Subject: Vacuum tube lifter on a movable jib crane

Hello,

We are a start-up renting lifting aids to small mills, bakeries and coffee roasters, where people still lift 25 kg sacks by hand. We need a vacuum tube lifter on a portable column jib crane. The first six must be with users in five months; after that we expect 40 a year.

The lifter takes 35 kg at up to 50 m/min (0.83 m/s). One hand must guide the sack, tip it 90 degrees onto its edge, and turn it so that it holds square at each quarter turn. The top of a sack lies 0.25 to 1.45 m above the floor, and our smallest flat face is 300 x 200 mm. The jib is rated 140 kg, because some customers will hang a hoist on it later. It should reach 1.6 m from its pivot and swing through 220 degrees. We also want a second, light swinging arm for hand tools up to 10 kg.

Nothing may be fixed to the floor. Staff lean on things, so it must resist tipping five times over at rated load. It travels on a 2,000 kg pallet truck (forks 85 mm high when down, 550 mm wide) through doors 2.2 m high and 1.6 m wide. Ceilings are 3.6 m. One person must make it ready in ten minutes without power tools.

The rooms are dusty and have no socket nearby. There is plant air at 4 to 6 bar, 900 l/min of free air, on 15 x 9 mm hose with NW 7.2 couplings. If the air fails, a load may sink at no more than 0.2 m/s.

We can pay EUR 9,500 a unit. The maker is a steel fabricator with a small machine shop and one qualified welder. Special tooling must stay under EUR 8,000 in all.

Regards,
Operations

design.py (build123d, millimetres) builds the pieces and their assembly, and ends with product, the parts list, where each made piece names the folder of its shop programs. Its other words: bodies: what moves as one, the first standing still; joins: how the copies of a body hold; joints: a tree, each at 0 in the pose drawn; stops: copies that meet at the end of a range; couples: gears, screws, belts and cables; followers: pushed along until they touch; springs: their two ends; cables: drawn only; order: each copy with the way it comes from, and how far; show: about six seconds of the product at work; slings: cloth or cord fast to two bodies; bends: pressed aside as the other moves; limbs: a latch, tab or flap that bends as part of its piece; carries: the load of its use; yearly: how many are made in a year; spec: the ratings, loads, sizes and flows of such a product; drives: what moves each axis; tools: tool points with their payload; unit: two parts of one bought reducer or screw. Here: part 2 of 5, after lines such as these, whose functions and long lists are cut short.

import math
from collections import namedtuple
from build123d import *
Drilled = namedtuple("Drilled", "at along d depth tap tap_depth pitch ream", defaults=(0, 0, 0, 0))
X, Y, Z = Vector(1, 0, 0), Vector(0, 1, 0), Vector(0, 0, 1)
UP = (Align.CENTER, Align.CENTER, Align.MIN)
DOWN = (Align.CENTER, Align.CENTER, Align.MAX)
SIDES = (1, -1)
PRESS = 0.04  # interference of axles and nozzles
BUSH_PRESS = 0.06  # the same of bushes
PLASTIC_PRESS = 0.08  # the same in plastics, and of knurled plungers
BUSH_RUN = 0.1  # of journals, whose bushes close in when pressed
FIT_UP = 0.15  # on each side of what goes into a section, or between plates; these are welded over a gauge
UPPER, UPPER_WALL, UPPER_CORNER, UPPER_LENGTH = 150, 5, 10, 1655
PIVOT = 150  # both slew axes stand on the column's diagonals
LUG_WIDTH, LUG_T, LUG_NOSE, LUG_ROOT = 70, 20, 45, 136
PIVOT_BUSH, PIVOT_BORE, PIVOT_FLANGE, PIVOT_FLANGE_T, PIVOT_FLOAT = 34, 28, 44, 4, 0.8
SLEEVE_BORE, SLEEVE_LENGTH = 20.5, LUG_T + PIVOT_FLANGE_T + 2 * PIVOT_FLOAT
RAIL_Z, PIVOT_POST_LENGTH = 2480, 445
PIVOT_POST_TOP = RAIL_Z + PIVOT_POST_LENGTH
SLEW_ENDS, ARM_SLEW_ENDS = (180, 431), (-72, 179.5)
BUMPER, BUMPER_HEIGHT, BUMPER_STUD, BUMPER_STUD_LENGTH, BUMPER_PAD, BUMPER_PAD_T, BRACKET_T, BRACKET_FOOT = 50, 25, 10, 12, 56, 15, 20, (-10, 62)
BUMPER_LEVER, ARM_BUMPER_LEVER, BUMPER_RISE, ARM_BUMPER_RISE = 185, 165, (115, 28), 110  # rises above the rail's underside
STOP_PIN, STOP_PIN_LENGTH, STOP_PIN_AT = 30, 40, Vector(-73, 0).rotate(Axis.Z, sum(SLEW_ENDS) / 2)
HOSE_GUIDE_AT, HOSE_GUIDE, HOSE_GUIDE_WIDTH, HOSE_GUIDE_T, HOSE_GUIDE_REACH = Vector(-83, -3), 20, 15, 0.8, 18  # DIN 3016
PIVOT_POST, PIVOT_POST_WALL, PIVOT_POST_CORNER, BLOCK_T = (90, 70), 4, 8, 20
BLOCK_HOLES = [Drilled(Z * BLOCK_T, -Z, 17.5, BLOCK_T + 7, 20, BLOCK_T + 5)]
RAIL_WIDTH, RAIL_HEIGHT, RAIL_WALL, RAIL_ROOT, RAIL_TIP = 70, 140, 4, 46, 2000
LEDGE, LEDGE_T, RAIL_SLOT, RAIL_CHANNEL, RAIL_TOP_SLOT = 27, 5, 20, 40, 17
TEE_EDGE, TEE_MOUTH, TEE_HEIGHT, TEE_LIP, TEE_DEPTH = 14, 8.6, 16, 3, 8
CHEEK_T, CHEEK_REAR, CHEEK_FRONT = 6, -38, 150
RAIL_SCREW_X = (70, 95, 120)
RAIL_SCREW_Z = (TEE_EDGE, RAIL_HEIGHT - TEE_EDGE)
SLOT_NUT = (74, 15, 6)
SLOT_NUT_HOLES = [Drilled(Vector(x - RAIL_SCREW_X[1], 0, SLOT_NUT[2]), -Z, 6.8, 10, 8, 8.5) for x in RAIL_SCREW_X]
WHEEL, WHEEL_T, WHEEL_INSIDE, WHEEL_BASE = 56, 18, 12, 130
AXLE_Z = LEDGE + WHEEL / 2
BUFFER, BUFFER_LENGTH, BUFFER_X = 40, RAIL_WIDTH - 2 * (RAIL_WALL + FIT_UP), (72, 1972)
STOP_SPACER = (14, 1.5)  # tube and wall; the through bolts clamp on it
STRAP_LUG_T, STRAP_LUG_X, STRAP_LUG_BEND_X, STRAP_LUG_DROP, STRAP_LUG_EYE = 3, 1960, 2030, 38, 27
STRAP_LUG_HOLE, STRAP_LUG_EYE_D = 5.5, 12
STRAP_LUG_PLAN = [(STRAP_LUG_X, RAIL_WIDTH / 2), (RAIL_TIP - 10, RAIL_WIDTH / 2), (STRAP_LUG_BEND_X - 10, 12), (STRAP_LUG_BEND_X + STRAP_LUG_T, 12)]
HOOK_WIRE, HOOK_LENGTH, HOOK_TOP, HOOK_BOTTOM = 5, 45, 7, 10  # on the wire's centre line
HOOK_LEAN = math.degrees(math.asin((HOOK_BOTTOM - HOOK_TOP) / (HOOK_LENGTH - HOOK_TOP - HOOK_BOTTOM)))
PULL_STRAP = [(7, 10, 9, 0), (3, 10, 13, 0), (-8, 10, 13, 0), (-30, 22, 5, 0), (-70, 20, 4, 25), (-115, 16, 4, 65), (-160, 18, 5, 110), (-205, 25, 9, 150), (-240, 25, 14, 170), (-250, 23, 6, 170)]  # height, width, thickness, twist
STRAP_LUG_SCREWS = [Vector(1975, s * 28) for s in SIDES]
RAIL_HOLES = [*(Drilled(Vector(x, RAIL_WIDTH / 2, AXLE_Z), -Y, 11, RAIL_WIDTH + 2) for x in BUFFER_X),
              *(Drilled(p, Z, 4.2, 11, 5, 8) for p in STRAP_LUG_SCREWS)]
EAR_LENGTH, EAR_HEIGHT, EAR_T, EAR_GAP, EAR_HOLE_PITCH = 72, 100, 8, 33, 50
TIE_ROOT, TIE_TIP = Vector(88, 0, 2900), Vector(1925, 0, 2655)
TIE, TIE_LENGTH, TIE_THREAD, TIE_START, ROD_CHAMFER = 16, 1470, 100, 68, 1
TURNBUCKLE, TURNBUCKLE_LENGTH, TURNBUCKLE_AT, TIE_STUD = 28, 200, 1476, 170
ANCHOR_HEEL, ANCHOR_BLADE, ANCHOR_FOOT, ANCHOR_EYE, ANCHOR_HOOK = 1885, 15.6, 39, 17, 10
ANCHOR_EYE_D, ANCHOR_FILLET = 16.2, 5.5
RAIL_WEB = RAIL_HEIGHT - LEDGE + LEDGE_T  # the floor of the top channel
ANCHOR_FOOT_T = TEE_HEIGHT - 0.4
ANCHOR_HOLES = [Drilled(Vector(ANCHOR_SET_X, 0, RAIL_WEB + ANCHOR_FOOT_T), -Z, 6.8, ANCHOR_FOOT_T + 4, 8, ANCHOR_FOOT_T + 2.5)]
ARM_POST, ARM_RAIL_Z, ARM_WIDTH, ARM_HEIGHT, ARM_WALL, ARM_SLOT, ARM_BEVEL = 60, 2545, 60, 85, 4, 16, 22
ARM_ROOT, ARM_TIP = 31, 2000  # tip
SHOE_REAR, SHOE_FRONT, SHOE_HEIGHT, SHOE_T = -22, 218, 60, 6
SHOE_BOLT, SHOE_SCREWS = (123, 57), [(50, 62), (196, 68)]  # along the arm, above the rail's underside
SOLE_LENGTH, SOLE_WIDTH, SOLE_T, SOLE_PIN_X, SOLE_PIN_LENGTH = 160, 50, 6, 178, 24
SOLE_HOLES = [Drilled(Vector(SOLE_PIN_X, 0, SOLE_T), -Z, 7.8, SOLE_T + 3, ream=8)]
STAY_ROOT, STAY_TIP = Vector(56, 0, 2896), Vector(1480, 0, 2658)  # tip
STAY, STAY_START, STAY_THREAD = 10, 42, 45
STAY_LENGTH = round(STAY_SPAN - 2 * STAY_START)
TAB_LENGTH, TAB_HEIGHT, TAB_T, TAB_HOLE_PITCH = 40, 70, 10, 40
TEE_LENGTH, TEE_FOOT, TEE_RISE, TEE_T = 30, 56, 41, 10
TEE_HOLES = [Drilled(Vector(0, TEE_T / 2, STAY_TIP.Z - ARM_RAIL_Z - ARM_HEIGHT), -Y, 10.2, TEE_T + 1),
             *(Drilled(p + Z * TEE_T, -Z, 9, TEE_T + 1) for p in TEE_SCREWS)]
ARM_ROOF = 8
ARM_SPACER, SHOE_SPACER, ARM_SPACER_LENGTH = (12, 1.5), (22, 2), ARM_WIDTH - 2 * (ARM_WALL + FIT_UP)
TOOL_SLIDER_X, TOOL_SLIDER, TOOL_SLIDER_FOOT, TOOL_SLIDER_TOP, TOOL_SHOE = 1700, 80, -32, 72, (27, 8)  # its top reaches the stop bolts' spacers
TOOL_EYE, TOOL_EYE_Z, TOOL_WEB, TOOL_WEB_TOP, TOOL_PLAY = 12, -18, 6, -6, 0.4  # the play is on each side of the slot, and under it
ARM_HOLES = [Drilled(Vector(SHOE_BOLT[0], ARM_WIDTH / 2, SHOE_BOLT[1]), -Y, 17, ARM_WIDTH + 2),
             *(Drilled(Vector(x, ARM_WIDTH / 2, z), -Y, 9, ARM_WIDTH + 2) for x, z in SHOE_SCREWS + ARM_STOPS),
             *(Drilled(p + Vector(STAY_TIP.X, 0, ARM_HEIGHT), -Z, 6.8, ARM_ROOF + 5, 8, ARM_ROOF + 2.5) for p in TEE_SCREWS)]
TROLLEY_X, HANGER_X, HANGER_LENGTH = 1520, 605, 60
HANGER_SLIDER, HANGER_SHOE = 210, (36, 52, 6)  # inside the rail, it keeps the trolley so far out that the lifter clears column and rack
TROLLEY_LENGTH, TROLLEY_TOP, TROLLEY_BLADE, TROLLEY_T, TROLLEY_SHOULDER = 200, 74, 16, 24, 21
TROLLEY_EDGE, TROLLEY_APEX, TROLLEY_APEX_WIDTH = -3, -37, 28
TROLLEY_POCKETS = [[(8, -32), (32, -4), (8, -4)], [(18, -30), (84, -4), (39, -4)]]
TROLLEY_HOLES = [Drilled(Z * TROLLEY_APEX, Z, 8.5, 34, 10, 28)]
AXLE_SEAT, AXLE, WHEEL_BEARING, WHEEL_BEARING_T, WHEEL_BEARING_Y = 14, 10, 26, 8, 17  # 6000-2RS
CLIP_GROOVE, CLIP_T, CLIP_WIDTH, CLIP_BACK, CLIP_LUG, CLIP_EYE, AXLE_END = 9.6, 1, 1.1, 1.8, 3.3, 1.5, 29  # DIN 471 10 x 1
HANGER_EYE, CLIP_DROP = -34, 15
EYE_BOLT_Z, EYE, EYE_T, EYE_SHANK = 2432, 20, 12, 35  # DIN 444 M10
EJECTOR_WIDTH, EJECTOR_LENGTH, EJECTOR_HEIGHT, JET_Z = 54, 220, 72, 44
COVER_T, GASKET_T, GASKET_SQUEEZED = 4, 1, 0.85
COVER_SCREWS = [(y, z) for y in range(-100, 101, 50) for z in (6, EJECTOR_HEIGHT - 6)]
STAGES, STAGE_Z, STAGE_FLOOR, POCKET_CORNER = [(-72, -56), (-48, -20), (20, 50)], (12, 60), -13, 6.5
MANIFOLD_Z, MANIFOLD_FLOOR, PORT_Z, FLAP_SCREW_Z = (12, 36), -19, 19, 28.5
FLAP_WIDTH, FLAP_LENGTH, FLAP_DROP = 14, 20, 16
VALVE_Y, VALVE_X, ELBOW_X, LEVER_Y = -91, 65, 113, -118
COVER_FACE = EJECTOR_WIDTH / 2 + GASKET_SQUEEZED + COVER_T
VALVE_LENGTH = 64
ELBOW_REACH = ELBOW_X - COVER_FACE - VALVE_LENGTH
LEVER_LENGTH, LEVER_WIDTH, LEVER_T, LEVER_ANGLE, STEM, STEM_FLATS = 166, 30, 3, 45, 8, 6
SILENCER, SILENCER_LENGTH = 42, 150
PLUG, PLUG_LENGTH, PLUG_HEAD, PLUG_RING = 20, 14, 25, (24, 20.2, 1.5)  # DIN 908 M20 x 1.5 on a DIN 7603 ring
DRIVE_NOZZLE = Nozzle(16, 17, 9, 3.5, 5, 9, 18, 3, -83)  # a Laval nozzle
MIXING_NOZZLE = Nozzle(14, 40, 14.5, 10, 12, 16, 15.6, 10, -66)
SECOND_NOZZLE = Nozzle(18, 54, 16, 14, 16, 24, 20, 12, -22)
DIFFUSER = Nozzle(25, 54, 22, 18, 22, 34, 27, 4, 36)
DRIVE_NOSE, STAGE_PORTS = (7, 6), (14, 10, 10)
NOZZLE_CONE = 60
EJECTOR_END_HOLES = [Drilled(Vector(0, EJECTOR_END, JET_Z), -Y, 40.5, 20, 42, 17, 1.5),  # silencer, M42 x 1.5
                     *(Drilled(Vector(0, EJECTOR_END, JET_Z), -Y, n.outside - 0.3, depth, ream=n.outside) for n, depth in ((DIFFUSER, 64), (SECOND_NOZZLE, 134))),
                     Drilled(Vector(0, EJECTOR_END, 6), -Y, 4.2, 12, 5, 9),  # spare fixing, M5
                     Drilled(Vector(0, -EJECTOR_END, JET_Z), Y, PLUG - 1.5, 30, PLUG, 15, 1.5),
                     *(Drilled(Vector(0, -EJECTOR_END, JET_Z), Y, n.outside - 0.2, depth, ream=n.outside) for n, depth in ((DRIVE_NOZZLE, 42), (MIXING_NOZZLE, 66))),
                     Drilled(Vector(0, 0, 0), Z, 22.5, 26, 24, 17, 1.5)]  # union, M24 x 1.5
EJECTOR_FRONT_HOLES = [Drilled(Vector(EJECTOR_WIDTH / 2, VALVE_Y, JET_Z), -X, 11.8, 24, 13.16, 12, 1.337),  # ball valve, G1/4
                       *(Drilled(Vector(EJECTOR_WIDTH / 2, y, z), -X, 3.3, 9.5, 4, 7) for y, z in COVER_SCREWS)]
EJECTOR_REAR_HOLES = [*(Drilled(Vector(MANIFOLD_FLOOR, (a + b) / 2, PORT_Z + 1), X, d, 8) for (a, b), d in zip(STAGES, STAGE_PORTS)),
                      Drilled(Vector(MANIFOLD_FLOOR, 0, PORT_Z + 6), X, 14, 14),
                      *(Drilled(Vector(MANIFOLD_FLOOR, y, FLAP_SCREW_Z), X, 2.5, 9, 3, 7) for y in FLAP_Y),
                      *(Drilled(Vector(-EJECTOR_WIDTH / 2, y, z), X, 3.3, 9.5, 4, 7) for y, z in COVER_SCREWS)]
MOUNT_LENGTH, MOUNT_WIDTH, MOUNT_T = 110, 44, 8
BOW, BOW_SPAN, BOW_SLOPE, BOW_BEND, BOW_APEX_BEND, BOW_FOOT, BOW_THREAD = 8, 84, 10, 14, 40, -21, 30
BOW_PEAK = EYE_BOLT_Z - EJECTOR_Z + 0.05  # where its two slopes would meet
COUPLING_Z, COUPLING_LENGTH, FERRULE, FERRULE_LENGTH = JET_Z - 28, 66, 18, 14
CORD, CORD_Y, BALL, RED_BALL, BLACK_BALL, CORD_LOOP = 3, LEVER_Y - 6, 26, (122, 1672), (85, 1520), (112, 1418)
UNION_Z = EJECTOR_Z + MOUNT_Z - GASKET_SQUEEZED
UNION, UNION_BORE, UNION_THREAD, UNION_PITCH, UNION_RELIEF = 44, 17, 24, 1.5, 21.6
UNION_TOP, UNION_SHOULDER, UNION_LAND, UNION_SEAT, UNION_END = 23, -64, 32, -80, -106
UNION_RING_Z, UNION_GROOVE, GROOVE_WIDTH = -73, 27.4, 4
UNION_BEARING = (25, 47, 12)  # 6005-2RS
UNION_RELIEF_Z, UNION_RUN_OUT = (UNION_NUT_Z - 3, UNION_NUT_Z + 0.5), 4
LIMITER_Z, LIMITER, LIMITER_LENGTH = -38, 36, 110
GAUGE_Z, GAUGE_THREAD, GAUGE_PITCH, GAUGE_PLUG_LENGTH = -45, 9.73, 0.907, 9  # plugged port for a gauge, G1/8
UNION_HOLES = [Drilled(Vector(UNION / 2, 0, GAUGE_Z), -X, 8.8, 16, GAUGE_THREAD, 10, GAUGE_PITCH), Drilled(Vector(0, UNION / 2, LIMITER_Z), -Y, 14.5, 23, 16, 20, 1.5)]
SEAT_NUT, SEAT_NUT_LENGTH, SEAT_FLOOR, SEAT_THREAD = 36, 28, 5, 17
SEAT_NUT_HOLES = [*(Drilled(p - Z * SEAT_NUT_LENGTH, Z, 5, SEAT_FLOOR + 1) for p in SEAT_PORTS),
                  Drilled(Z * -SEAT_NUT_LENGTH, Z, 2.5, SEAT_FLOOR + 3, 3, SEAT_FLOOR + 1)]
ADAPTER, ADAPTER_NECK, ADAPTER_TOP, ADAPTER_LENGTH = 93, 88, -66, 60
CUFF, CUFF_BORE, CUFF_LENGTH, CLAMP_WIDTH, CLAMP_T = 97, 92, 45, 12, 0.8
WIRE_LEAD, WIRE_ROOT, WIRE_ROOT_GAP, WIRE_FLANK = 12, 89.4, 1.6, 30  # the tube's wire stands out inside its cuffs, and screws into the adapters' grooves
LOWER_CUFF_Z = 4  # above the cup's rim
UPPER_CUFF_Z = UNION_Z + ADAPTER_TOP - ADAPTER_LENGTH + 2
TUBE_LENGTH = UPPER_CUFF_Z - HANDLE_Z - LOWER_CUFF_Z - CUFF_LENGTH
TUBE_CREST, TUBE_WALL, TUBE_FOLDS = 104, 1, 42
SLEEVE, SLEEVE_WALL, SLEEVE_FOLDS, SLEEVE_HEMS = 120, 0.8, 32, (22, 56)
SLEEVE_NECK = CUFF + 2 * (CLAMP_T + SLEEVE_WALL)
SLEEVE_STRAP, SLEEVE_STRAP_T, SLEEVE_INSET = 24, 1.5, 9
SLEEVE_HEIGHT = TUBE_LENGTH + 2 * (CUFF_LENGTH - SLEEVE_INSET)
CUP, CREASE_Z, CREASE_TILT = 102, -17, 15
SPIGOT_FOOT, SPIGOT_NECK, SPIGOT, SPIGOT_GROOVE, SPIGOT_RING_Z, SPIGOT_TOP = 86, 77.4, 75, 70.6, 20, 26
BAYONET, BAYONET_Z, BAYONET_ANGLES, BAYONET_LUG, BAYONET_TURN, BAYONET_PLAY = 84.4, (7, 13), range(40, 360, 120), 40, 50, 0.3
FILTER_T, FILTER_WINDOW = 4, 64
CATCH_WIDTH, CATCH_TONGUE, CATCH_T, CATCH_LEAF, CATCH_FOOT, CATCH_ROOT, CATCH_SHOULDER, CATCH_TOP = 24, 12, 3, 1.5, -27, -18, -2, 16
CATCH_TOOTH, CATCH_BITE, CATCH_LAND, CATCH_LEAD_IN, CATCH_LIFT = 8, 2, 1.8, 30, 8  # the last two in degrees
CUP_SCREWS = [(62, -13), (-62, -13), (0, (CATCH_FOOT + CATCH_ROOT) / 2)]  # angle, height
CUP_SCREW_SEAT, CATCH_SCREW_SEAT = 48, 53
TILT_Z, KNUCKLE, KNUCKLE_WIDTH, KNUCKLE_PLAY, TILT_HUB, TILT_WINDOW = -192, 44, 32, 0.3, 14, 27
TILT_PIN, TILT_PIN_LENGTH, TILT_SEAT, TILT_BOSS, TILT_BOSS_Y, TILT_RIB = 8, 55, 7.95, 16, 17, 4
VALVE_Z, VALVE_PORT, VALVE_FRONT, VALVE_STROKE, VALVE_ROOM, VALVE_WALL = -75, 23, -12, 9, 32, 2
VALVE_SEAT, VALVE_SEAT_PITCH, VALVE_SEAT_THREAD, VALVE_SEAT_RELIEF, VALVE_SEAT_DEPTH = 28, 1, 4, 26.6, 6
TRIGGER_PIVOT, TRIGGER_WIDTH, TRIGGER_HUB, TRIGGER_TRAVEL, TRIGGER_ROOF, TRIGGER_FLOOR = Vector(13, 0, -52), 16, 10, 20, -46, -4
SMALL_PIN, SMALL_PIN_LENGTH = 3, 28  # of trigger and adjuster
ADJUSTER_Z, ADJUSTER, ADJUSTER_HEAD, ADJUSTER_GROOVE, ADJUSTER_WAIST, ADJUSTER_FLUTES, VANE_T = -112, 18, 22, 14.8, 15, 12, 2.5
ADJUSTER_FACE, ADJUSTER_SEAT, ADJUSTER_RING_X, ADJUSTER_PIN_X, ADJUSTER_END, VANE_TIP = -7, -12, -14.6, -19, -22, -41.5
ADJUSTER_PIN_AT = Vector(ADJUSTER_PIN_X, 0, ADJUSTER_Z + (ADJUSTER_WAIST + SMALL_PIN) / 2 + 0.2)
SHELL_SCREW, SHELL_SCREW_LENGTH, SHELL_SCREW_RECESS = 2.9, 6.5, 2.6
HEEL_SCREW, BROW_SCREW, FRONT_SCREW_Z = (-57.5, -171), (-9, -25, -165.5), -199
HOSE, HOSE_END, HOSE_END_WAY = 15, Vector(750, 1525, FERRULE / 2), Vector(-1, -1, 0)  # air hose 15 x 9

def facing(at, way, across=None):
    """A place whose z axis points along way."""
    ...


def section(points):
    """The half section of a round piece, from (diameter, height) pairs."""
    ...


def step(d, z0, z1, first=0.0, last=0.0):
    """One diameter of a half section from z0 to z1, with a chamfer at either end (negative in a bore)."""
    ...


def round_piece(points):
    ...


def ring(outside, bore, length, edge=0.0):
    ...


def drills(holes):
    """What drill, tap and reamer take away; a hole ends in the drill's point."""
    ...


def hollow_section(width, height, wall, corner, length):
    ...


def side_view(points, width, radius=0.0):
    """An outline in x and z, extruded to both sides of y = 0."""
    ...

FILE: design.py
def beside_rail(angle, rise, side):
    """The place of a pad whose bumper meets the rail when the jib stands at angle."""
    return Location((PIVOT, -PIVOT, RAIL_Z + rise), (0, 0, angle)) * facing((BUMPER_LEVER, side * (RAIL_WIDTH / 2 + BUMPER_HEIGHT + BUMPER_PAD_T), 0), Y * -side, X)


BUMPER_PADS = [*(beside_rail(*end) for end in zip(SLEW_ENDS, BUMPER_RISE, (-1, 1))), facing((PIVOT - ARM_BUMPER_LEVER, UPPER / 2, RAIL_Z + ARM_BUMPER_RISE), Y, X)]


def make_bumper_bracket():
    """Carries the second pad on the column's side; its origin lies on the column's axis."""
    nose = [(BUMPER_PADS[1] * Pos(s * BUMPER / 2, 0)).position for s in (-1, 1)]
    with BuildPart() as part:
        with BuildSketch():
            Polygon((UPPER / 2, BRACKET_FOOT[0]), *[(p.X, p.Y) for p in nose], (UPPER / 2, BRACKET_FOOT[1]), align=None)
        extrude(amount=BRACKET_T)
    return part.part


def make_stop_pin():
    return ring(STOP_PIN, 0, STOP_PIN_LENGTH)


def make_hose_guide():
    """A pipe clip in which the hose slides; its screw stands at the origin."""
    with BuildPart() as part:
        with Locations(X * (-HOSE_GUIDE_WIDTH / 2)):
            Box(HOSE_GUIDE_REACH + HOSE_GUIDE_WIDTH / 2, HOSE_GUIDE_WIDTH, 2 * HOSE_GUIDE_T, align=(Align.MIN, Align.CENTER, Align.MAX))
        with Locations(facing((HOSE_GUIDE_REACH, 0, -HOSE_GUIDE / 2 - 2 * HOSE_GUIDE_T), Y)):
            Cylinder(HOSE_GUIDE / 2 + HOSE_GUIDE_T + 0.2, HOSE_GUIDE_WIDTH)
            Cylinder(HOSE_GUIDE / 2 + 0.2, HOSE_GUIDE_WIDTH, mode=Mode.SUBTRACT)
        Cylinder(3.2, 8 * HOSE_GUIDE_T, mode=Mode.SUBTRACT)
    return part.part


def make_pivot_bush():
    return round_piece([*step(PIVOT_BUSH + BUSH_PRESS, -LUG_T, 0, 0.5), *step(PIVOT_FLANGE, 0, PIVOT_FLANGE_T, 0, 0.5), *step(PIVOT_BORE, PIVOT_FLANGE_T, -LUG_T, -0.5, -0.5)])


def make_pivot_sleeve():
    return ring(PIVOT_BORE - 2 * BUSH_RUN, SLEEVE_BORE, SLEEVE_LENGTH, 0.5)


def make_pivot_post():
    return hollow_section(*PIVOT_POST, PIVOT_POST_WALL, PIVOT_POST_CORNER, PIVOT_POST_LENGTH)


def end_block(width, height):
    with BuildPart() as part:
        with BuildSketch():
            RectangleRounded(width - 2 * (PIVOT_POST_WALL + FIT_UP), height - 2 * (PIVOT_POST_WALL + FIT_UP), PIVOT_POST_CORNER - PIVOT_POST_WALL)
        extrude(amount=BLOCK_T)
        add(drills(BLOCK_HOLES), mode=Mode.SUBTRACT)
    return part.part


def make_post_block():
    return end_block(*PIVOT_POST)


def make_cheek():
    with BuildPart() as part:
        with BuildSketch() as sketch:
            with Locations((CHEEK_REAR, 0)):
                Rectangle(CHEEK_FRONT - CHEEK_REAR, RAIL_HEIGHT, align=Align.MIN)
            fillet(sketch.vertices(), 5)
            with Locations(*[(x, z) for x in RAIL_SCREW_X for z in RAIL_SCREW_Z]):
                Circle(4.5, mode=Mode.SUBTRACT)
            with Locations((BUFFER_X[0], AXLE_Z)):
                Circle(5.5, mode=Mode.SUBTRACT)
        extrude(amount=CHEEK_T)
    return part.part


def make_ear():
    with BuildPart() as part:
        with BuildSketch() as sketch:
            with Locations((PIVOT_POST[0] / 2, 0)):
                Rectangle(EAR_LENGTH, EAR_HEIGHT, align=(Align.MIN, Align.MAX))
            fillet(sketch.vertices().group_by(Axis.X)[-1], 6)
            with Locations(*[(TIE_ROOT.X, TIE_ROOT.Z - PIVOT_POST_TOP - k * EAR_HOLE_PITCH) for k in (0, 1)]):
                Circle(16.3 / 2, mode=Mode.SUBTRACT)
        extrude(amount=EAR_T)
    return part.part


def rail_section():
    """The outline of the extrusion: T-slots in the sides, ledges for the wheels, a channel on top. Its inside is."""
    out, wall, lip, back, top = RAIL_WIDTH / 2, RAIL_WIDTH / 2 - RAIL_WALL, RAIL_WIDTH / 2 - TEE_LIP, RAIL_WIDTH / 2 - TEE_LIP - TEE_DEPTH, RAIL_HEIGHT
    channel, deck = RAIL_CHANNEL / 2, RAIL_WEB + TEE_HEIGHT

    def tee(z):
        mouth, room = TEE_MOUTH / 2, TEE_HEIGHT / 2
        return [(out, z - mouth), (lip, z - mouth), (lip, z - room), (back, z - room), (back, z + room), (lip, z + room), (lip, z + mouth), (out, z + mouth)]

    half = [(wall, top - LEDGE), (wall, LEDGE), (RAIL_SLOT / 2, LEDGE), (RAIL_SLOT / 2, LEDGE - LEDGE_T), (channel, LEDGE - LEDGE_T), (channel, 0), (out - 1.5, 0), (out, 1.5),
            *tee(RAIL_SCREW_Z[0]), *tee(RAIL_SCREW_Z[1]), (out, top - 1.5), (out - 1.5, top), (RAIL_TOP_SLOT / 2, top), (RAIL_TOP_SLOT / 2, deck), (channel, deck), (channel, RAIL_WEB)]
    return half + [(-y, z) for y, z in half[::-1]]


def make_rail():
    with BuildPart() as part:
        with BuildSketch(Plane.YZ.offset(RAIL_ROOT)):
            Polygon(*rail_section(), align=None)
        extrude(amount=RAIL_TIP - RAIL_ROOT, dir=X)
        add(drills(RAIL_HOLES), mode=Mode.SUBTRACT)
    return part.part


def make_slot_nut():
    with BuildPart() as part:
        with BuildSketch():
            RectangleRounded(*SLOT_NUT[:2], 2)
        extrude(amount=SLOT_NUT[2])
        add(drills(SLOT_NUT_HOLES), mode=Mode.SUBTRACT)
    return part.part


def make_buffer():
    return ring(BUFFER, STOP_SPACER[0], BUFFER_LENGTH)


def spacer(d, wall, length):
    return ring(d, d - 2 * wall, length)


def make_stop_spacer():
    return spacer(*STOP_SPACER, BUFFER_LENGTH)


def anchor_outline():
    eye, deck, end, relief = Vector(TIE_TIP.X, TIE_TIP.Z - RAIL_Z), RAIL_WEB + ANCHOR_FOOT_T, RAIL_TIP + ANCHOR_HOOK, RAIL_WEB + ANCHOR_FILLET + 0.2
    notch = RAIL_TIP - 2 * ANCHOR_FILLET - 0.5
    with BuildSketch(Plane.XZ) as blade:
        Polygon((ANCHOR_HEEL, RAIL_WEB), (notch, RAIL_WEB), (notch, relief), (RAIL_TIP, relief), (RAIL_TIP, RAIL_WEB - 7), (end, RAIL_WEB - 7), (end, deck + 4),
                (eye.X + 12, eye.Y + ANCHOR_EYE), (eye.X - ANCHOR_EYE, eye.Y + ANCHOR_EYE), (eye.X - ANCHOR_EYE, deck), (ANCHOR_HEEL, deck), align=None)
        fillet(blade.vertices().group_by(Axis.Y)[-1], 14)
        fillet([v for v in blade.vertices() if abs(v.Y - deck) < 0.1 and ANCHOR_HEEL < v.X < RAIL_TIP or abs(v.Y - relief) < 0.1], ANCHOR_FILLET)
        with Locations(eye):
            Circle(ANCHOR_EYE_D / 2, mode=Mode.SUBTRACT)
    return blade.sketch


def make_tip_anchor():
    """Slides into the top channel; its hook bears on the rail's end."""
    with BuildPart() as part:
        extrude(anchor_outline(), ANCHOR_FOOT / 2, both=True)
        with Locations(*[(TIE_TIP.X, s * (ANCHOR_BLADE + ANCHOR_FOOT) / 2, RAIL_WEB + ANCHOR_FOOT_T) for s in SIDES]):
            Box(200, ANCHOR_FOOT, 100, align=UP, mode=Mode.SUBTRACT)
        add(drills(ANCHOR_HOLES), mode=Mode.SUBTRACT)
    return part.part


def threaded_rod(d, length):
    return ring(d, 0, length, ROD_CHAMFER)


def make_tie_rod():
    return threaded_rod(TIE, TIE_LENGTH)


def make_turnbuckle():
    with BuildPart() as part:
        end = TURNBUCKLE_LENGTH
        revolve(section([(23, 0), (23, 16), (TURNBUCKLE, 30), (TURNBUCKLE, end - 30), (23, end - 16), (23, end), *step(TIE, end, end - 20), *step(20, end - 30, 30), *step(TIE, 20, 0)]), Axis.Z)
        with Locations(facing(Z * (end / 2), Y)):
            Cylinder(5, 2 * TURNBUCKLE, mode=Mode.SUBTRACT)
    return part.part


def make_clevis(d):
    """DIN 71752, long form; the pin lies along Y at the origin, the thread toward +Z."""
    with BuildPart() as part:
        with BuildSketch(Plane.XZ) as sketch:
            with Locations((0, -1.2 * d)):
                Rectangle(2 * d, 5.7 * d, align=(Align.CENTER, Align.MIN))
            fillet(sketch.vertices().group_by(Axis.Y)[0], 0.8 * d)
            Circle(d / 2 + 0.05, mode=Mode.SUBTRACT)
        extrude(amount=d, both=True)
        Box(2 * d, d + 0.3, 8 * d, mode=Mode.SUBTRACT)
        with Locations(Z * (4 * d)):
            Cylinder(0.85 * d, 2 * d, align=UP)
            Cylinder(d / 2, 2 * d, align=UP, mode=Mode.SUBTRACT)
    return part.part


def make_strap_lug():
    t, inside = STRAP_LUG_T, STRAP_LUG_BEND_X
    with BuildPart() as part:
        with BuildSketch(Plane.XZ) as sketch:
            Polygon((STRAP_LUG_X, 0), (STRAP_LUG_X, -t), (inside, -t), (inside, -STRAP_LUG_DROP), (inside + t, -STRAP_LUG_DROP), (inside + t, 0), align=None)
            fillet([v for v in sketch.vertices() if (v.X, v.Y) == (inside, -t)], t)
            fillet([v for v in sketch.vertices() if (v.X, v.Y) == (inside + t, 0)], 2 * t)
        extrude(amount=RAIL_WIDTH / 2, both=True)
        with BuildSketch():
            Polygon(*STRAP_LUG_PLAN, *[(x, -y) for x, y in STRAP_LUG_PLAN[::-1]], align=None)
            with Locations(*STRAP_LUG_SCREWS):
                Circle(STRAP_LUG_HOLE / 2, mode=Mode.SUBTRACT)
        extrude(amount=-STRAP_LUG_DROP, dir=Z, mode=Mode.INTERSECT)
        with Locations(facing((inside, 0, -STRAP_LUG_EYE), X)):
            Cylinder(STRAP_LUG_EYE_D / 2, 4 * t, mode=Mode.SUBTRACT)
    return part.part


def make_snap_hook():
    """DIN 5299, 50 x 5, with its gate shut; it hangs from the origin in the XZ plane."""
    with BuildPart() as part:
        with BuildLine(Plane.XZ) as wire:
            top = CenterArc((0, -HOOK_TOP), HOOK_TOP, HOOK_LEAN, 180 - 2 * HOOK_LEAN)
            bottom = CenterArc((0, HOOK_BOTTOM - HOOK_LENGTH), HOOK_BOTTOM, 180 - HOOK_LEAN, 180 + 2 * HOOK_LEAN)
            Line(top @ 1, bottom @ 0)
            Line(bottom @ 1, top @ 0)
        with BuildSketch(wire.wire() ^ 0):
            Circle(HOOK_WIRE / 2)
        sweep(path=wire.wire())
    return part.part


def make_pull_strap():
    with BuildPart() as part:
        for z, width, thick, twist in PULL_STRAP:
            with BuildSketch(Plane.XY.offset(z)):
                RectangleRounded(width, thick, 1, rotation=twist)
        loft(ruled=True)
        with Locations(facing((0, 0, 0), X)):
            Cylinder(4.5, 40, mode=Mode.SUBTRACT)
    return part.part


# ================================================================ second arm
def make_arm_post():
    return hollow_section(ARM_POST, ARM_POST, PIVOT_POST_WALL, PIVOT_POST_CORNER, PIVOT_POST_LENGTH)


def make_arm_block():
    return end_block(ARM_POST, ARM_POST)


def make_shoe_cheek():
    with BuildPart() as part:
        with BuildSketch() as sketch:
            with Locations((SHOE_REAR, ARM_HEIGHT)):
                Rectangle(SHOE_FRONT - SHOE_REAR, SHOE_HEIGHT, align=(Align.MIN, Align.MAX))
            fillet(sketch.vertices(), 4)
            with Locations(SHOE_BOLT):
                Circle(8.5, mode=Mode.SUBTRACT)
            with Locations(*SHOE_SCREWS):
                Circle(4.5, mode=Mode.SUBTRACT)
        extrude(amount=SHOE_T)
    return part.part


def make_shoe_sole():
    with BuildPart() as part:
        with BuildSketch() as sketch:
            with Locations((ARM_POST / 2, 0)):
                Rectangle(SOLE_LENGTH, SOLE_WIDTH, align=(Align.MIN, Align.CENTER))
            fillet(sketch.vertices().group_by(Axis.X)[-1], 10)
        extrude(amount=SOLE_T)
        add(drills(SOLE_HOLES), mode=Mode.SUBTRACT)
    return part.part


def make_stay_tab():
    with BuildPart() as part:
        with BuildSketch() as sketch:
            with Locations((ARM_POST / 2, -TAB_HOLE_PITCH / 2)):
                Rectangle(TAB_LENGTH, TAB_HEIGHT, align=(Align.MIN, Align.CENTER))
            fillet(sketch.vertices().group_by(Axis.X)[-1], 10)
            with Locations((STAY_ROOT.X, 0), (STAY_ROOT.X, -TAB_HOLE_PITCH)):
                Circle(10.3 / 2, mode=Mode.SUBTRACT)
        extrude(amount=TAB_T)
    return part.part


def arm_section():
    out, slot, wall = ARM_WIDTH / 2, ARM_SLOT / 2, ARM_WALL
    half = [(out - wall, ARM_HEIGHT - ARM_ROOF), (out - wall, ARM_BEVEL + 2), (slot + 6, wall + 2), (slot, wall + 2), (slot, 0), (slot + 7, 0), (out, ARM_BEVEL), (out, ARM_HEIGHT - 2), (out - 2, ARM_HEIGHT)]
    return half + [(-y, z) for y, z in half[::-1]]


def make_arm_rail():
    with BuildPart() as part:
        with BuildSketch(Plane.YZ.offset(ARM_ROOT)):
            Polygon(*arm_section(), align=None)
        extrude(amount=ARM_TIP - ARM_ROOT, dir=X)
        add(drills(ARM_HOLES), mode=Mode.SUBTRACT)
    return part.part


def make_arm_spacer():
    return spacer(*ARM_SPACER, ARM_SPACER_LENGTH)


def make_shoe_spacer():
    return spacer(*SHOE_SPACER, ARM_SPACER_LENGTH)


def tee_section():
    half = [(TEE_FOOT / 2, 0), (TEE_FOOT / 2, TEE_T), (TEE_T / 2, TEE_T), (TEE_T / 2, TEE_RISE)]
    return half + [(-y, z) for y, z in half[::-1]]


def make_stay_anchor():
    with BuildPart() as part:
        with BuildSketch(Plane.YZ):
            Polygon(*tee_section(), align=None)
        extrude(amount=TEE_LENGTH / 2, both=True)
        add(drills(TEE_HOLES), mode=Mode.SUBTRACT)
    return part.part


def make_stay_rod():
    return threaded_rod(STAY, STAY_LENGTH)


def make_tool_slider():
    """Runs on the ledges of the second arm's slot; a tool hangs from its eye."""
    half = [(14, TOOL_SLIDER_FOOT), (TOOL_SLIDER / 2, -4), (TOOL_SLIDER / 2, TOOL_SLIDER_TOP)]
    with BuildPart() as part:
        add(side_view(half + [(-x, z) for x, z in half[::-1]], ARM_SLOT - 2 * TOOL_PLAY, 3))
        with Locations(Z * (ARM_WALL + 2)):
            Box(TOOL_SLIDER, *TOOL_SHOE, align=UP)
        with Locations(Z * -TOOL_PLAY):  # the shoulder that keeps it from lifting
            Box(TOOL_SLIDER, TOOL_SHOE[0], -TOOL_WEB_TOP - TOOL_PLAY, align=DOWN)
        with Locations(*[(0, s * (ARM_SLOT + TOOL_WEB) / 2, TOOL_WEB_TOP) for s in SIDES]):  # the web that takes the hook
            Box(2 * TOOL_SLIDER, ARM_SLOT, 60, align=DOWN, mode=Mode.SUBTRACT)
        with Locations(facing((0, 0, TOOL_EYE_Z), Y)):
            Cylinder(TOOL_EYE / 2, ARM_SLOT, mode=Mode.SUBTRACT)
    return part.part


# ================================================================ trolley and hose hanger
def trolley_outline():
    half = [(TROLLEY_APEX_WIDTH / 2, TROLLEY_APEX), (TROLLEY_LENGTH / 2, TROLLEY_EDGE), (TROLLEY_LENGTH / 2, TROLLEY_TOP)]
    with BuildSketch(Plane.XZ) as sketch:
        Polygon(*half, *[(-x, z) for x, z in half[::-1]], align=None)
        fillet(sketch.vertices(), 4)
        with Locations(*[(s * WHEEL_BASE / 2, AXLE_Z) for s in SIDES]):
            Circle(AXLE_SEAT / 2, mode=Mode.SUBTRACT)
    return sketch.sketch


def trolley_pockets():
    with BuildSketch(Plane.XZ) as sketch:
        for pocket in TROLLEY_POCKETS:
            Polygon(*pocket, align=None)
        fillet(sketch.vertices(), 2.2)
        mirror(about=Plane.YZ)
    return sketch.sketch


def make_trolley_body():
    with BuildPart() as part:
        extrude(trolley_outline(), TROLLEY_T / 2, both=True)
        for side in SIDES:
            with Locations((0, side * (TROLLEY_BLADE + TROLLEY_T) / 2, TROLLEY_SHOULDER)):
                Box(2 * TROLLEY_LENGTH, TROLLEY_T, TROLLEY_TOP, align=UP, mode=Mode.SUBTRACT)
            extrude(Pos(0, side * TROLLEY_BLADE / 2, 0) * trolley_pockets(), TROLLEY_T, dir=Y * side, mode=Mode.SUBTRACT)
        add(drills(TROLLEY_HOLES), mode=Mode.SUBTRACT)
    return part.part


def make_axle():
    clip = WHEEL_BEARING_Y + WHEEL_BEARING_T
    half = [(AXLE_SEAT + PRESS, TROLLEY_BLADE / 2 - 0.5), *step(AXLE_SEAT - 0.5, TROLLEY_BLADE / 2 + 0.5, WHEEL_BEARING_Y, 0, 0.3), *step(AXLE, WHEEL_BEARING_Y, clip), *step(CLIP_GROOVE, clip, clip + CLIP_WIDTH),
            *step(AXLE, clip + CLIP_WIDTH, AXLE_END, 0, 0.5), (0, AXLE_END)]
    return round_piece([(d, -z) for d, z in half[::-1]] + half)


def make_trolley_wheel():
    seat = WHEEL_BEARING_Y + WHEEL_BEARING_T - WHEEL_INSIDE
    return round_piece([*step(WHEEL, 0, WHEEL_T, 1.5, 1.5), *step(WHEEL_BEARING - 4, WHEEL_T, seat), *step(WHEEL_BEARING - PLASTIC_PRESS, seat, 0, 0, -0.5)])


def make_hose_hanger():
    half = [(24, -44), (HANGER_LENGTH / 2, -34), (20, -18), (20, LEDGE - 10), (HANGER_LENGTH / 2, LEDGE), (HANGER_SLIDER / 2, LEDGE), (HANGER_SLIDER / 2, AXLE_Z + 10)]
    with BuildPart() as part:
        add(side_view(half + [(-x, z) for x, z in half[::-1]], RAIL_SLOT - 1, 3))
        with BuildSketch(Plane.XZ):
            with Locations((0, (LEDGE + AXLE_Z + 10) / 2 + 1)), GridLocations(HANGER_SLIDER / 3 - 4, 0, 3, 1):
                SlotOverall(HANGER_SLIDER / 3 - 14, 20)
        extrude(amount=RAIL_SLOT, both=True, mode=Mode.SUBTRACT)
        with BuildSketch(Plane.XY.offset(LEDGE)):
            with GridLocations(HANGER_SLIDER - HANGER_SHOE[0] - 8, 0, 2, 1):
                RectangleRounded(*HANGER_SHOE[:2], 6)
        extrude(amount=HANGER_SHOE[2])
        with BuildSketch(Plane.XY.offset(LEDGE - LEDGE_T - 0.6)):
            RectangleRounded(36, 34, 4)
        extrude(amount=-4)
        with Locations(*[(0, s * (RAIL_SLOT / 2 + 2), -20) for s in SIDES]):  # the web that takes the hook
            Box(30, RAIL_SLOT, 30, align=DOWN, mode=Mode.SUBTRACT)
        with Locations(facing((0, 0, HANGER_EYE), Y)):
            Cylinder(5, RAIL_SLOT, mode=Mode.SUBTRACT)
    return part.part


def make_hose_clip():
    """Its eye lies at the origin, the hose along X under it."""
    with BuildPart() as part:
        add(side_view([(-7, -CLIP_DROP), (7, -CLIP_DROP), (7, 7), (-7, 7)], 2.4, 4))
        with Locations(facing(Z * -CLIP_DROP, X)):
            Cylinder(HOSE / 2 + 2.5, 30)
            Cylinder(HOSE / 2 + 0.3, 30, mode=Mode.SUBTRACT)
        with Locations(facing((0, 0, 0), Y)):
            Cylinder(3.5, 4, mode=Mode.SUBTRACT)
    return part.part


def make_eye_bolt():
    with BuildPart() as part:
        Cylinder(5, EYE_SHANK, align=UP)
        with Locations(facing((0, 0, 0), X)):
            Cylinder(EYE / 2, EYE_T)
            Cylinder(5, EYE_T, mode=Mode.SUBTRACT)
    return part.part


# ================================================================ ejector
BOW_SHOULDER = BOW_PEAK - BOW_SPAN / 2 * math.tan(math.radians(BOW_SLOPE))


def make_bow():
    with BuildPart() as part:
        with BuildLine(Plane.XZ) as path:
            Polyline((-BOW_SPAN / 2, BOW_FOOT), (-BOW_SPAN / 2, BOW_SHOULDER), (0, BOW_PEAK), (BOW_SPAN / 2, BOW_SHOULDER), (BOW_SPAN / 2, BOW_FOOT))
        wire = path.wire()
        wire = wire.fillet_2d(BOW_APEX_BEND, wire.vertices().sort_by(Axis.Z)[-1:])
        wire = wire.fillet_2d(BOW_BEND, [v for v in wire.vertices() if abs(v.Z - BOW_SHOULDER) < 0.01])
        with BuildSketch(wire ^ 0):
            Circle(BOW / 2)
        sweep(path=wire)
    return part.part


def make_mounting_plate():
    with BuildPart() as part:
        with BuildSketch():
            RectangleRounded(MOUNT_LENGTH, MOUNT_WIDTH, 6)
            Circle(UNION_THREAD / 2 + 0.25, mode=Mode.SUBTRACT)
            with Locations(*[(s * BOW_SPAN / 2, 0) for s in SIDES]):
                Circle(4.5, mode=Mode.SUBTRACT)
        extrude(amount=MOUNT_T)
    return part.part


def stage_pockets():
    with BuildSketch(Plane.YZ.offset(STAGE_FLOOR)) as sketch:
        for a, b in STAGES:
            with Locations((a, STAGE_Z[0])):
                RectangleRounded(b - a, STAGE_Z[1] - STAGE_Z[0], POCKET_CORNER, align=Align.MIN)
    return sketch.sketch


def manifold_pocket():
    with BuildSketch(Plane.YZ.offset(MANIFOLD_FLOOR)) as sketch:
        with Locations((STAGES[0][0], MANIFOLD_Z[0])):
            RectangleRounded(STAGES[-1][1] - STAGES[0][0], MANIFOLD_Z[1] - MANIFOLD_Z[0], POCKET_CORNER, align=Align.MIN)
    return sketch.sketch


def make_ejector_body():
    """Three suction stages in front, a manifold behind, flaps between them."""
    with BuildPart() as part:
        Box(EJECTOR_WIDTH, EJECTOR_LENGTH, EJECTOR_HEIGHT, align=UP)
        extrude(stage_pockets(), EJECTOR_WIDTH, dir=X, mode=Mode.SUBTRACT)
        extrude(manifold_pocket(), EJECTOR_WIDTH, dir=-X, mode=Mode.SUBTRACT)
        for tool in drills(EJECTOR_END_HOLES + EJECTOR_FRONT_HOLES + EJECTOR_REAR_HOLES):
            add(tool, mode=Mode.SUBTRACT)
    return part.part


def ejector_side(thickness, port, windows=None):
    with BuildPart() as part:
        with BuildSketch():
            RectangleRounded(EJECTOR_LENGTH, EJECTOR_HEIGHT, 2, align=(Align.CENTER, Align.MIN))
            with Locations(*COVER_SCREWS):
                Circle(2.25, mode=Mode.SUBTRACT)
            if port:
                with Locations((VALVE_Y, JET_Z)):
                    Circle(7, mode=Mode.SUBTRACT)
            if windows:
                add(Plane.YZ.offset(windows.center().X).to_local_coords(windows), mode=Mode.SUBTRACT)
        extrude(amount=thickness)
    return part.part


def make_valve_cover():
    return ejector_side(COVER_T, True)


def make_manifold_cover():
    return ejector_side(COVER_T, False)


def make_stage_gasket():
    return ejector_side(GASKET_T, True, stage_pockets())


def make_manifold_gasket():
    return ejector_side(GASKET_T, False, manifold_pocket())


def nozzle_bore(n):
    return [(n.outlet, n.length), (n.throat, n.length - n.flare), (n.throat, (n.inlet - n.throat) / 2 / math.tan(math.radians(NOZZLE_CONE / 2))), (n.inlet, 0)]


def inlet_nozzle(n, nose, nose_length):
    """Pressed in from the air inlet, up to the collar at its mouth."""
    return round_piece([*step(n.collar, 0, n.collar_length, 0.2), *step(n.outside + PRESS, n.collar_length, n.length - nose_length), (nose, n.length), *nozzle_bore(n)])


def outlet_nozzle(n):
    """Pressed in from the silencer's end, up to the collar at its outlet."""
    shoulder = n.length - n.collar_length
    return round_piece([*step(n.outside + PRESS, 0, shoulder, 0.5), *step(n.collar, shoulder, n.length, 0, 0.3), *nozzle_bore(n)])


def make_drive_nozzle():
    return inlet_nozzle(DRIVE_NOZZLE, *DRIVE_NOSE)


def make_mixing_nozzle():
    return inlet_nozzle(MIXING_NOZZLE, MIXING_NOZZLE.outside - 1, 2)


def make_second_nozzle():
    return outlet_nozzle(SECOND_NOZZLE)


def make_diffuser():
    return outlet_nozzle(DIFFUSER)


def make_stage_flap():
    with BuildPart() as part:
        with BuildSketch():
            with Locations((0, -FLAP_DROP)):
                RectangleRounded(FLAP_WIDTH, FLAP_LENGTH, 4, align=(Align.CENTER, Align.MIN))
            Circle(1.6, mode=Mode.SUBTRACT)
        extrude(amount=GASKET_T)
    return part.part


def make_screw_plug():
    return socket_screw([(0, -PLUG_LENGTH), *step(PLUG, -PLUG_LENGTH, 0, 1), *step(PLUG_HEAD, 0, 4, 0, 0.5), (0, 4)], 10, 7.5)


def make_silencer():
    return round_piece([*step(SILENCER, -14, SILENCER_LENGTH, 1, 1.5), *step(20, SILENCER_LENGTH, 0), (30, -14)])

def make_ball_valve():
    """G1/4 male and female, along Z from the ejector's cover; the stem leaves toward +X."""
    length, ball = VALVE_LENGTH, VALVE_X - COVER_FACE
    with BuildPart() as part:
        with BuildSketch():
            RegularPolygon(10, 6, major_radius=False, rotation=30)
        extrude(amount=length)
        with Locations(Z * -14):
            Cylinder(13.16 / 2, 14, align=UP)
        with Locations(facing(Z * ball, X)):
            Cylinder(7, 20, align=UP)
        with Locations(Z * ball):
            add(Rot(0, 90, 0) * Pos(0, 0, -8) * ring(14.1, 0, 16), mode=Mode.SUBTRACT)
        with Locations(facing(Z * ball, X)):
            Cylinder(5.05, 20, align=UP, mode=Mode.SUBTRACT)
        Cylinder(4, 2 * length, mode=Mode.SUBTRACT)
        with Locations(Z * length):
            Cylinder(13.16 / 2, 11, align=DOWN, mode=Mode.SUBTRACT)
    return part.part


def make_valve_stem():
    """The valve's moving part, along Z from the middle of the bore."""
    seat = VALVE_Y - LEVER_Y - LEVER_T / 2
    with BuildPart() as part:
        revolve(section([(0, -7.95), *step(14, -7.95, 7.95), *step(10, 7.95, seat), *step(STEM, seat, seat + LEVER_T), *step(6, seat + LEVER_T, seat + LEVER_T + 9), (0, seat + LEVER_T + 9)]), Axis.Z)
        with Locations(*[(0, s * STEM_FLATS, seat) for s in SIDES]):
            Box(2 * STEM, STEM_FLATS, LEVER_T, align=UP, mode=Mode.SUBTRACT)
        with Locations(facing((0, 0, 0), X.rotate(Axis.Z, -LEVER_ANGLE))):
            Cylinder(4, 20, mode=Mode.SUBTRACT)
    return part.part


def make_valve_lever():
    with BuildPart() as part:
        with BuildSketch() as sketch:
            reach = LEVER_LENGTH / 2 + 6
            Polygon((reach, -6), (reach, 6), (0, LEVER_WIDTH / 2), (-reach, 6), (-reach, -6), (0, -LEVER_WIDTH / 2), align=None)
            fillet(sketch.vertices(), 5)
            with Locations(*[(s * LEVER_LENGTH / 2, 0) for s in SIDES]):
                Circle(2.25, mode=Mode.SUBTRACT)
        extrude(amount=LEVER_T)
        with BuildSketch():
            Circle(STEM / 2 + 0.1)
            Rectangle(2 * STEM, STEM_FLATS + 0.2, mode=Mode.INTERSECT)
        extrude(amount=LEVER_T, mode=Mode.SUBTRACT)
    return part.part


def make_elbow():
    """G1/4 elbow with an NW 7.2 plug: the thread toward -X, the plug toward -Z."""
    with BuildPart() as part:
        Sphere(8)
        revolve(section([(0, 0), *step(16, 0, -22), *step(12, -22, -50, 0, 1), (0, -50)]), Axis.Z)
        with Locations(facing((0, 0, 0), -X)):
            Cylinder(7.9, ELBOW_REACH, align=UP)
            Cylinder(13.16 / 2, ELBOW_REACH + 9, align=UP)
            Cylinder(3.9, ELBOW_REACH + 9, align=UP, mode=Mode.SUBTRACT)
        with Locations(Z * 3):
            Cylinder(3.6, 60, align=DOWN, mode=Mode.SUBTRACT)
    return part.part


def make_coupling():
    """NW 7.2 quick coupling with a 9 mm hose tail, from its mouth down."""
    return round_piece([*step(18, 0, -30), *step(22, -30, -52, 1, 1), *step(16, -52, -COUPLING_LENGTH), *step(7, -COUPLING_LENGTH, -24), *step(12, -24, 0)])


def make_coupling_sleeve():
    return ring(24, 18, 22, 0.8)


def make_hose_ferrule():
    """Crimped over the hose on the coupling's tail."""
    return round_piece([*step(FERRULE, 0, -FERRULE_LENGTH, 1, 0.5), *step(HOSE, -FERRULE_LENGTH, -1), *step(9, -1, 0)])


def make_hose_plug():
    """NW 7.2 plug with its ferrule, from the hose's end."""
    return round_piece([*step(FERRULE, -FERRULE_LENGTH, 1, 0.5, 1), *step(14, 1, 9), *step(12, 9, 18), *step(9.5, 18, 21), *step(12, 21, 30, 0, 1), *step(7.2, 30, 0), *step(HOSE, 0, -FERRULE_LENGTH)])


def make_cord_ball():
    with BuildPart() as part:
        Sphere(BALL / 2)
        Cylinder(CORD / 2 + 0.25, BALL, mode=Mode.SUBTRACT)
    return part.part


# ================================================================ rotary union and lift tube
def union_blank():
    ring_low = UNION_RING_Z - GROOVE_WIDTH / 2
    return round_piece([*step(UNION_THREAD, UNION_END, UNION_RELIEF_Z[0], 1.2), *step(UNION_RELIEF, *UNION_RELIEF_Z), *step(UNION_BEARING[0], UNION_RELIEF_Z[1], UNION_SEAT, 0.5),
                        *step(UNION_LAND, UNION_SEAT, ring_low, 0.7), *step(UNION_GROOVE, ring_low, ring_low + GROOVE_WIDTH), *step(UNION_LAND, ring_low + GROOVE_WIDTH, UNION_SHOULDER),
                        *step(UNION, UNION_SHOULDER, 0, 1, 0.5), *step(UNION_THREAD, 0, UNION_TOP, 0, 1.2), *step(UNION_BORE, UNION_TOP, UNION_END)])


def make_union_neck():
    with BuildPart() as part:
        add(union_blank())
        add(drills(UNION_HOLES), mode=Mode.SUBTRACT)
    return part.part


def make_neck_seal():
    return ring(UNION - 2, UNION_THREAD + 0.5, GASKET_T)


def make_limiting_valve():
    return round_piece([*step(16, UNION / 2 - 10, UNION / 2 + 4, 1), *step(22, UNION / 2 + 4, 40), *step(LIMITER, 46, LIMITER_LENGTH - 4), (0, LIMITER_LENGTH - 4), (0, 40), *step(10, 40, UNION / 2 - 10)])


def make_gauge_plug():
    with BuildPart() as part:
        add(hexagon(12, 6))
        revolve(section([*shank(GAUGE_THREAD, GAUGE_PLUG_LENGTH), (0, 0)]), Axis.Z)
    return part.part


def make_limiter_cap():
    with BuildPart() as part:
        add(ring(LIMITER, 0, 4, 0.6))
        with Locations(Z * 4), PolarLocations(9.5, 6):
            Cylinder(3.6, 4, mode=Mode.SUBTRACT)
    return part.part


def seat_nut_blank():
    floor = SEAT_FLOOR - SEAT_NUT_LENGTH
    return round_piece([(0, -SEAT_NUT_LENGTH), *step(SEAT_NUT, -SEAT_NUT_LENGTH, -2, 1), *step(UNION_LAND - 1, -2, 0), *step(UNION_THREAD, 0, -SEAT_THREAD, -1), *step(UNION_THREAD - UNION_PITCH, -SEAT_THREAD, floor), (0, floor)])


def make_seat_nut():
    """Holds the bearing's inner ring, and is the seat of the safety flap."""
    with BuildPart() as part:
        add(seat_nut_blank())
        add(drills(SEAT_NUT_HOLES), mode=Mode.SUBTRACT)
    return part.part


def make_safety_flap():
    """Shuts when the air fails; the load then sinks as fast as the grip's bleed hole lets it."""
    with BuildPart() as part:
        with BuildSketch():
            Circle(10.5)
            Circle(1.6, mode=Mode.SUBTRACT)
        extrude(amount=GASKET_T)
    return part.part


def wire_turns(z):
    """The right-hand helix of the tube's wire in a cuff that starts at height z, turn by turn."""
    depth = (ADAPTER - WIRE_ROOT) / 2 + 0.3
    wide = WIRE_ROOT_GAP / 2 + depth * math.tan(math.radians(WIRE_FLANK))
    groove = section([(WIRE_ROOT, -WIRE_ROOT_GAP / 2), (WIRE_ROOT + 2 * depth, -wide), (WIRE_ROOT + 2 * depth, wide), (WIRE_ROOT, WIRE_ROOT_GAP / 2)])
    turn = Solid.sweep(groove.face(), Wire([Edge.make_helix(WIRE_LEAD, WIRE_LEAD, WIRE_ROOT / 2)]), is_frenet=True)
    return [Pos(0, 0, z + (k - 0.5) * WIRE_LEAD) * turn for k in range(5)]


def upper_adapter_blank():
    bottom, neck, seat = ADAPTER_TOP - ADAPTER_LENGTH, UPPER_CUFF_Z - UNION_Z + CUFF_LENGTH, UNION_SEAT
    return round_piece([*step(ADAPTER, bottom, neck, 1.5), *step(ADAPTER_NECK, neck, ADAPTER_TOP, 0, 2), *step(UNION_LAND + 0.2, ADAPTER_TOP, seat + 1, -1), *step(UNION_BEARING[1] - 6, seat + 1, seat),
                        *step(UNION_BEARING[1] - PLASTIC_PRESS, seat, seat - 15, 0, -0.7), *step(ADAPTER - 15, seat - 15, bottom, 0, -1)])


def make_upper_adapter():
    with BuildPart() as part:
        add(upper_adapter_blank())
        for turn in wire_turns(UPPER_CUFF_Z - UNION_Z):
            add(turn, mode=Mode.SUBTRACT, clean=False)
    return part.part


def make_cuff():
    with BuildPart() as part:
        with Locations(Z * -WIRE_LEAD):
            add(ring(CUFF, CUFF_BORE, CUFF_LENGTH + 3 * WIRE_LEAD))
        for turn in wire_turns(0):
            add(turn, clean=False)
        split(bisect_by=Plane.XY)
        split(bisect_by=Plane.XY.offset(CUFF_LENGTH), keep=Keep.BOTTOM)
    return part.part


def make_lift_tube():
    fold = TUBE_LENGTH / TUBE_FOLDS / 2
    inside = [(TUBE_CREST - 2 * TUBE_WALL if k % 2 else CUFF - 2 * TUBE_WALL - 1, k * fold) for k in range(2 * TUBE_FOLDS + 1)]
    return round_piece(inside + [(d + 2 * TUBE_WALL, z) for d, z in inside[::-1]])


def make_tube_clamp():
    return ring(CUFF + 2 * CLAMP_T, CUFF, CLAMP_WIDTH)


def make_sleeve():
    low, high = SLEEVE_HEMS[0], SLEEVE_HEIGHT - SLEEVE_HEMS[1]
    fold = (high - low) / (2 * SLEEVE_FOLDS)
    rows = [(0, SLEEVE_NECK / 2, 0, 0, 0), (low - 4, SLEEVE_NECK / 2, 0, 0, 0)]  # height, radius, its waviness, waviness in height, phase
    rows += [(low + 4 + k * fold, SLEEVE / 2 - 2.5 if k % 2 else TUBE_CREST / 2 + 1.8, 2.5 if k % 2 else 0.5, 0.36 * fold, 2.4 * (k // 2) + 0.9 * (k % 2)) for k in range(2 * SLEEVE_FOLDS + 1)]
    rows += [(SLEEVE_HEIGHT - 36, TUBE_CREST / 2 + 1.5, 0.3, 0, 0), (SLEEVE_HEIGHT - 20, SLEEVE_NECK / 2, 0, 0, 0), (SLEEVE_HEIGHT, SLEEVE_NECK / 2, 0, 0, 0)]

    def hoop(z, radius, swell, sag, phase, less):
        turns = [math.tau * k / 16 for k in range(16)]
        return Edge.make_spline([Vector(radius - less + swell * math.sin(3 * a + phase), 0, z + sag * math.sin(2 * a + 1.7 * phase)).rotate(Axis.Z, math.degrees(a)) for a in turns],
                                periodic=True, parameters=list(range(17)))

    hoops = [hoop(*row, 0) for row in rows] + [hoop(*row, SLEEVE_WALL) for row in rows[::-1]]
    with BuildPart() as part:
        add(Solid(Shell([Face.make_surface_from_curves(a, b) for a, b in zip(hoops, hoops[1:] + hoops[:1])])).fix(), clean=False)
    return part.part


def make_sleeve_strap(buckle):
    """Wound over the sleeve's hem and the cuff beside it."""
    inside = [(CUFF, 0), (CUFF, SLEEVE_INSET - 4), (SLEEVE_NECK, SLEEVE_INSET - 1), (SLEEVE_NECK, SLEEVE_STRAP)]
    with BuildPart() as part:
        revolve(section(inside + [(d + 2 * SLEEVE_STRAP_T, z) for d, z in inside[::-1]]), Axis.Z)
        if buckle:
            with BuildSketch(Plane((SLEEVE_NECK / 2 + 0.3, 0, SLEEVE_STRAP / 2), x_dir=Y, z_dir=X)):
                RectangleRounded(26, SLEEVE_STRAP - 2, 2)
                Rectangle(22, SLEEVE_STRAP - 6, mode=Mode.SUBTRACT)
            extrude(amount=3.5)
    return part.part


# ================================================================ handle
def tilted(x, z, tilt):
    return Plane((x, 0, z), x_dir=X.rotate(Axis.Y, tilt), z_dir=Z.rotate(Axis.Y, tilt))


def lofted(sections, ruled=False):
    with BuildPart() as part:
        for x, z, tilt, a, b in sections:
            with BuildSketch(tilted(x, z, tilt)):
                Ellipse(a, b)
        loft(ruled=ruled)
    return part.part


def on_knuckle(point, side):
    """Where a line from point touches the knuckle."""
    return (point.normalized() * (KNUCKLE / 2)).rotate(Axis.Y, side * math.degrees(math.acos(KNUCKLE / 2 / point.length)))


def xz(points):
    return [(p.X, p.Z + TILT_Z) for p in points]


CUP_SCREW_PLACES = [facing(Vector(CUP_SCREW_SEAT, 0, z).rotate(Axis.Z, a), X.rotate(Axis.Z, a)) for a, z in CUP_SCREWS]
HEEL_SCREW_PLACE = facing((HEEL_SCREW[0], SHELL_SCREW_RECESS - KNUCKLE_WIDTH / 2, HEEL_SCREW[1]), -Y)
CREASE = tilted(0, CREASE_Z, CREASE_TILT)
VALVE_AXIS, ADJUSTER_AXIS, TILT_AXIS = facing(Z * VALVE_Z, X), facing(Z * ADJUSTER_Z, X, Z), facing(Z * TILT_Z, Y)
GRIP_HOLES = [Drilled(Vector(VALVE_FRONT + VALVE_SEAT_DEPTH, 0, VALVE_Z), -X, VALVE_SEAT - VALVE_SEAT_PITCH, VALVE_SEAT_DEPTH + 3.6, VALVE_SEAT, VALVE_SEAT_DEPTH + 2.1, VALVE_SEAT_PITCH),
              Drilled(Vector(ADJUSTER_SEAT, 0, ADJUSTER_Z), -X, ADJUSTER - 0.3, ADJUSTER_SEAT - ADJUSTER_END + 1, ream=ADJUSTER),
              *(Drilled(p + Y * 18.5, -Y, SMALL_PIN - 0.2, 37.5, ream=SMALL_PIN) for p in (TRIGGER_PIVOT, ADJUSTER_PIN_AT)),
              Drilled(Vector(0, KNUCKLE_WIDTH / 2, TILT_Z), -Y, 7.9, KNUCKLE_WIDTH + 2, ream=TILT_PIN + 0.1)]


def shell_screw_hole():
    pilot = -SHELL_SCREW_LENGTH - 1
    return round_piece([(0, pilot), *step(0.75 * SHELL_SCREW, pilot, 0), *step(2.1 * SHELL_SCREW, 0, 6), (0, 6)])


def sectors(d, z0, z1, start, angle):
    """A sector at each of the bayonet's lugs, from start degrees past the lug's first edge."""
    with BuildPart() as part:
        revolve(section([*step(d, z0, z1), *step(SPIGOT - 1, z1, z0)]), Axis.Z, angle)
    return [part.part.rotate(Axis.Z, a + start) for a in BAYONET_ANGLES]


def make_lower_adapter():
    top, ledge, race, play = LOWER_CUFF_Z + CUFF_LENGTH - 1, SPIGOT_TOP + FILTER_T - 0.5, BAYONET_Z[1] + BAYONET_PLAY, 2 * BAYONET_PLAY
    with BuildPart() as part:
        revolve(section([(0, 0), *step(ADAPTER, 0, top, 0, 1.5), (0, top)]), Axis.Z)
        for turn in wire_turns(LOWER_CUFF_Z):
            add(turn, mode=Mode.SUBTRACT, clean=False)
        add(ring(CUP, 0, LOWER_CUFF_Z, 0.5), clean=False)
        add(round_piece([(0, 0), *step(SPIGOT_NECK + play, 0, race, -0.7), *step(SPIGOT + 0.4, race + 3.5, ledge), *step(FILTER_WINDOW, ledge, ledge + 4), *step(SPIGOT_NECK + 4, ledge + 4, top), (0, top)]),
            mode=Mode.SUBTRACT, clean=False)
        add(sectors(BAYONET + play, 0, race, BAYONET_TURN - 1, BAYONET_LUG + 2), mode=Mode.SUBTRACT, clean=False)
        add(sectors(BAYONET + play, BAYONET_Z[0], race, -0.5, BAYONET_TURN), mode=Mode.SUBTRACT, clean=False)
        with Locations(Z * ledge), PolarLocations(0, 3, angular_range=180):  # holds the filter down
            Box(FILTER_WINDOW + 4, 3, 4, align=UP)
        with Locations(X * (CUP / 2)):
            Box(2 * CATCH_BITE + play, CATCH_TOOTH + play, LOWER_CUFF_Z, align=UP, mode=Mode.SUBTRACT)
    return part.part


def make_tube_cup():
    """The band round the grip's head; it carries no load."""
    with BuildPart() as part:
        revolve(section([*step(CUP, -40, -BAYONET_PLAY, 0, 0.5), *step(SPIGOT_FOOT + 0.4, -BAYONET_PLAY, -40)]), Axis.Z)
        split(bisect_by=CREASE)
        with Locations(*CUP_SCREW_PLACES):
            Cylinder(1.95, 20, mode=Mode.SUBTRACT)
        with Locations(*CUP_SCREW_PLACES[:2]):
            Cylinder(3.6, 10, align=UP, mode=Mode.SUBTRACT)
    return part.part


def make_catch():
    """A leaf whose tooth drops into the adapter's notch and locks the bayonet; a finger lifts it by its tongue."""
    face, back, tip = CUP / 2 + CATCH_T, CUP / 2 + CATCH_T - CATCH_LEAF, CUP / 2 - CATCH_BITE
    with BuildPart() as part:
        with BuildSketch(Plane.YZ.offset(face)) as leaf:
            with Locations((0, CATCH_FOOT)):
                Rectangle(CATCH_WIDTH, CATCH_SHOULDER - CATCH_FOOT, align=(Align.CENTER, Align.MIN))
                Rectangle(CATCH_TONGUE, CATCH_TOP - CATCH_FOOT, align=(Align.CENTER, Align.MIN))
            fillet(leaf.vertices(), 2)
        extrude(amount=-CATCH_LEAF)
        with BuildSketch(Plane.YZ.offset(back)):
            with Locations((0, CATCH_FOOT)):
                RectangleRounded(CATCH_WIDTH, CATCH_ROOT - CATCH_FOOT, 2, align=(Align.CENTER, Align.MIN))
        extrude(amount=-2 * CATCH_T)
        Cylinder(CUP / 2, -4 * CATCH_FOOT, mode=Mode.SUBTRACT)
        add(side_view([(back, 0), (back, CATCH_LAND + (back - tip) / math.tan(math.radians(CATCH_LEAD_IN))), (tip, CATCH_LAND), (tip, 0)], CATCH_TOOTH))
        with Locations(CUP_SCREW_PLACES[-1] * Pos(0, 0, CATCH_SCREW_SEAT - CUP_SCREW_SEAT)):
            Cylinder(3.5, 5, align=UP, mode=Mode.SUBTRACT)
            Cylinder(1.95, 20, mode=Mode.SUBTRACT)
    return part.part


def make_handle_filter():
    return ring(SPIGOT - 1, 0, FILTER_T)
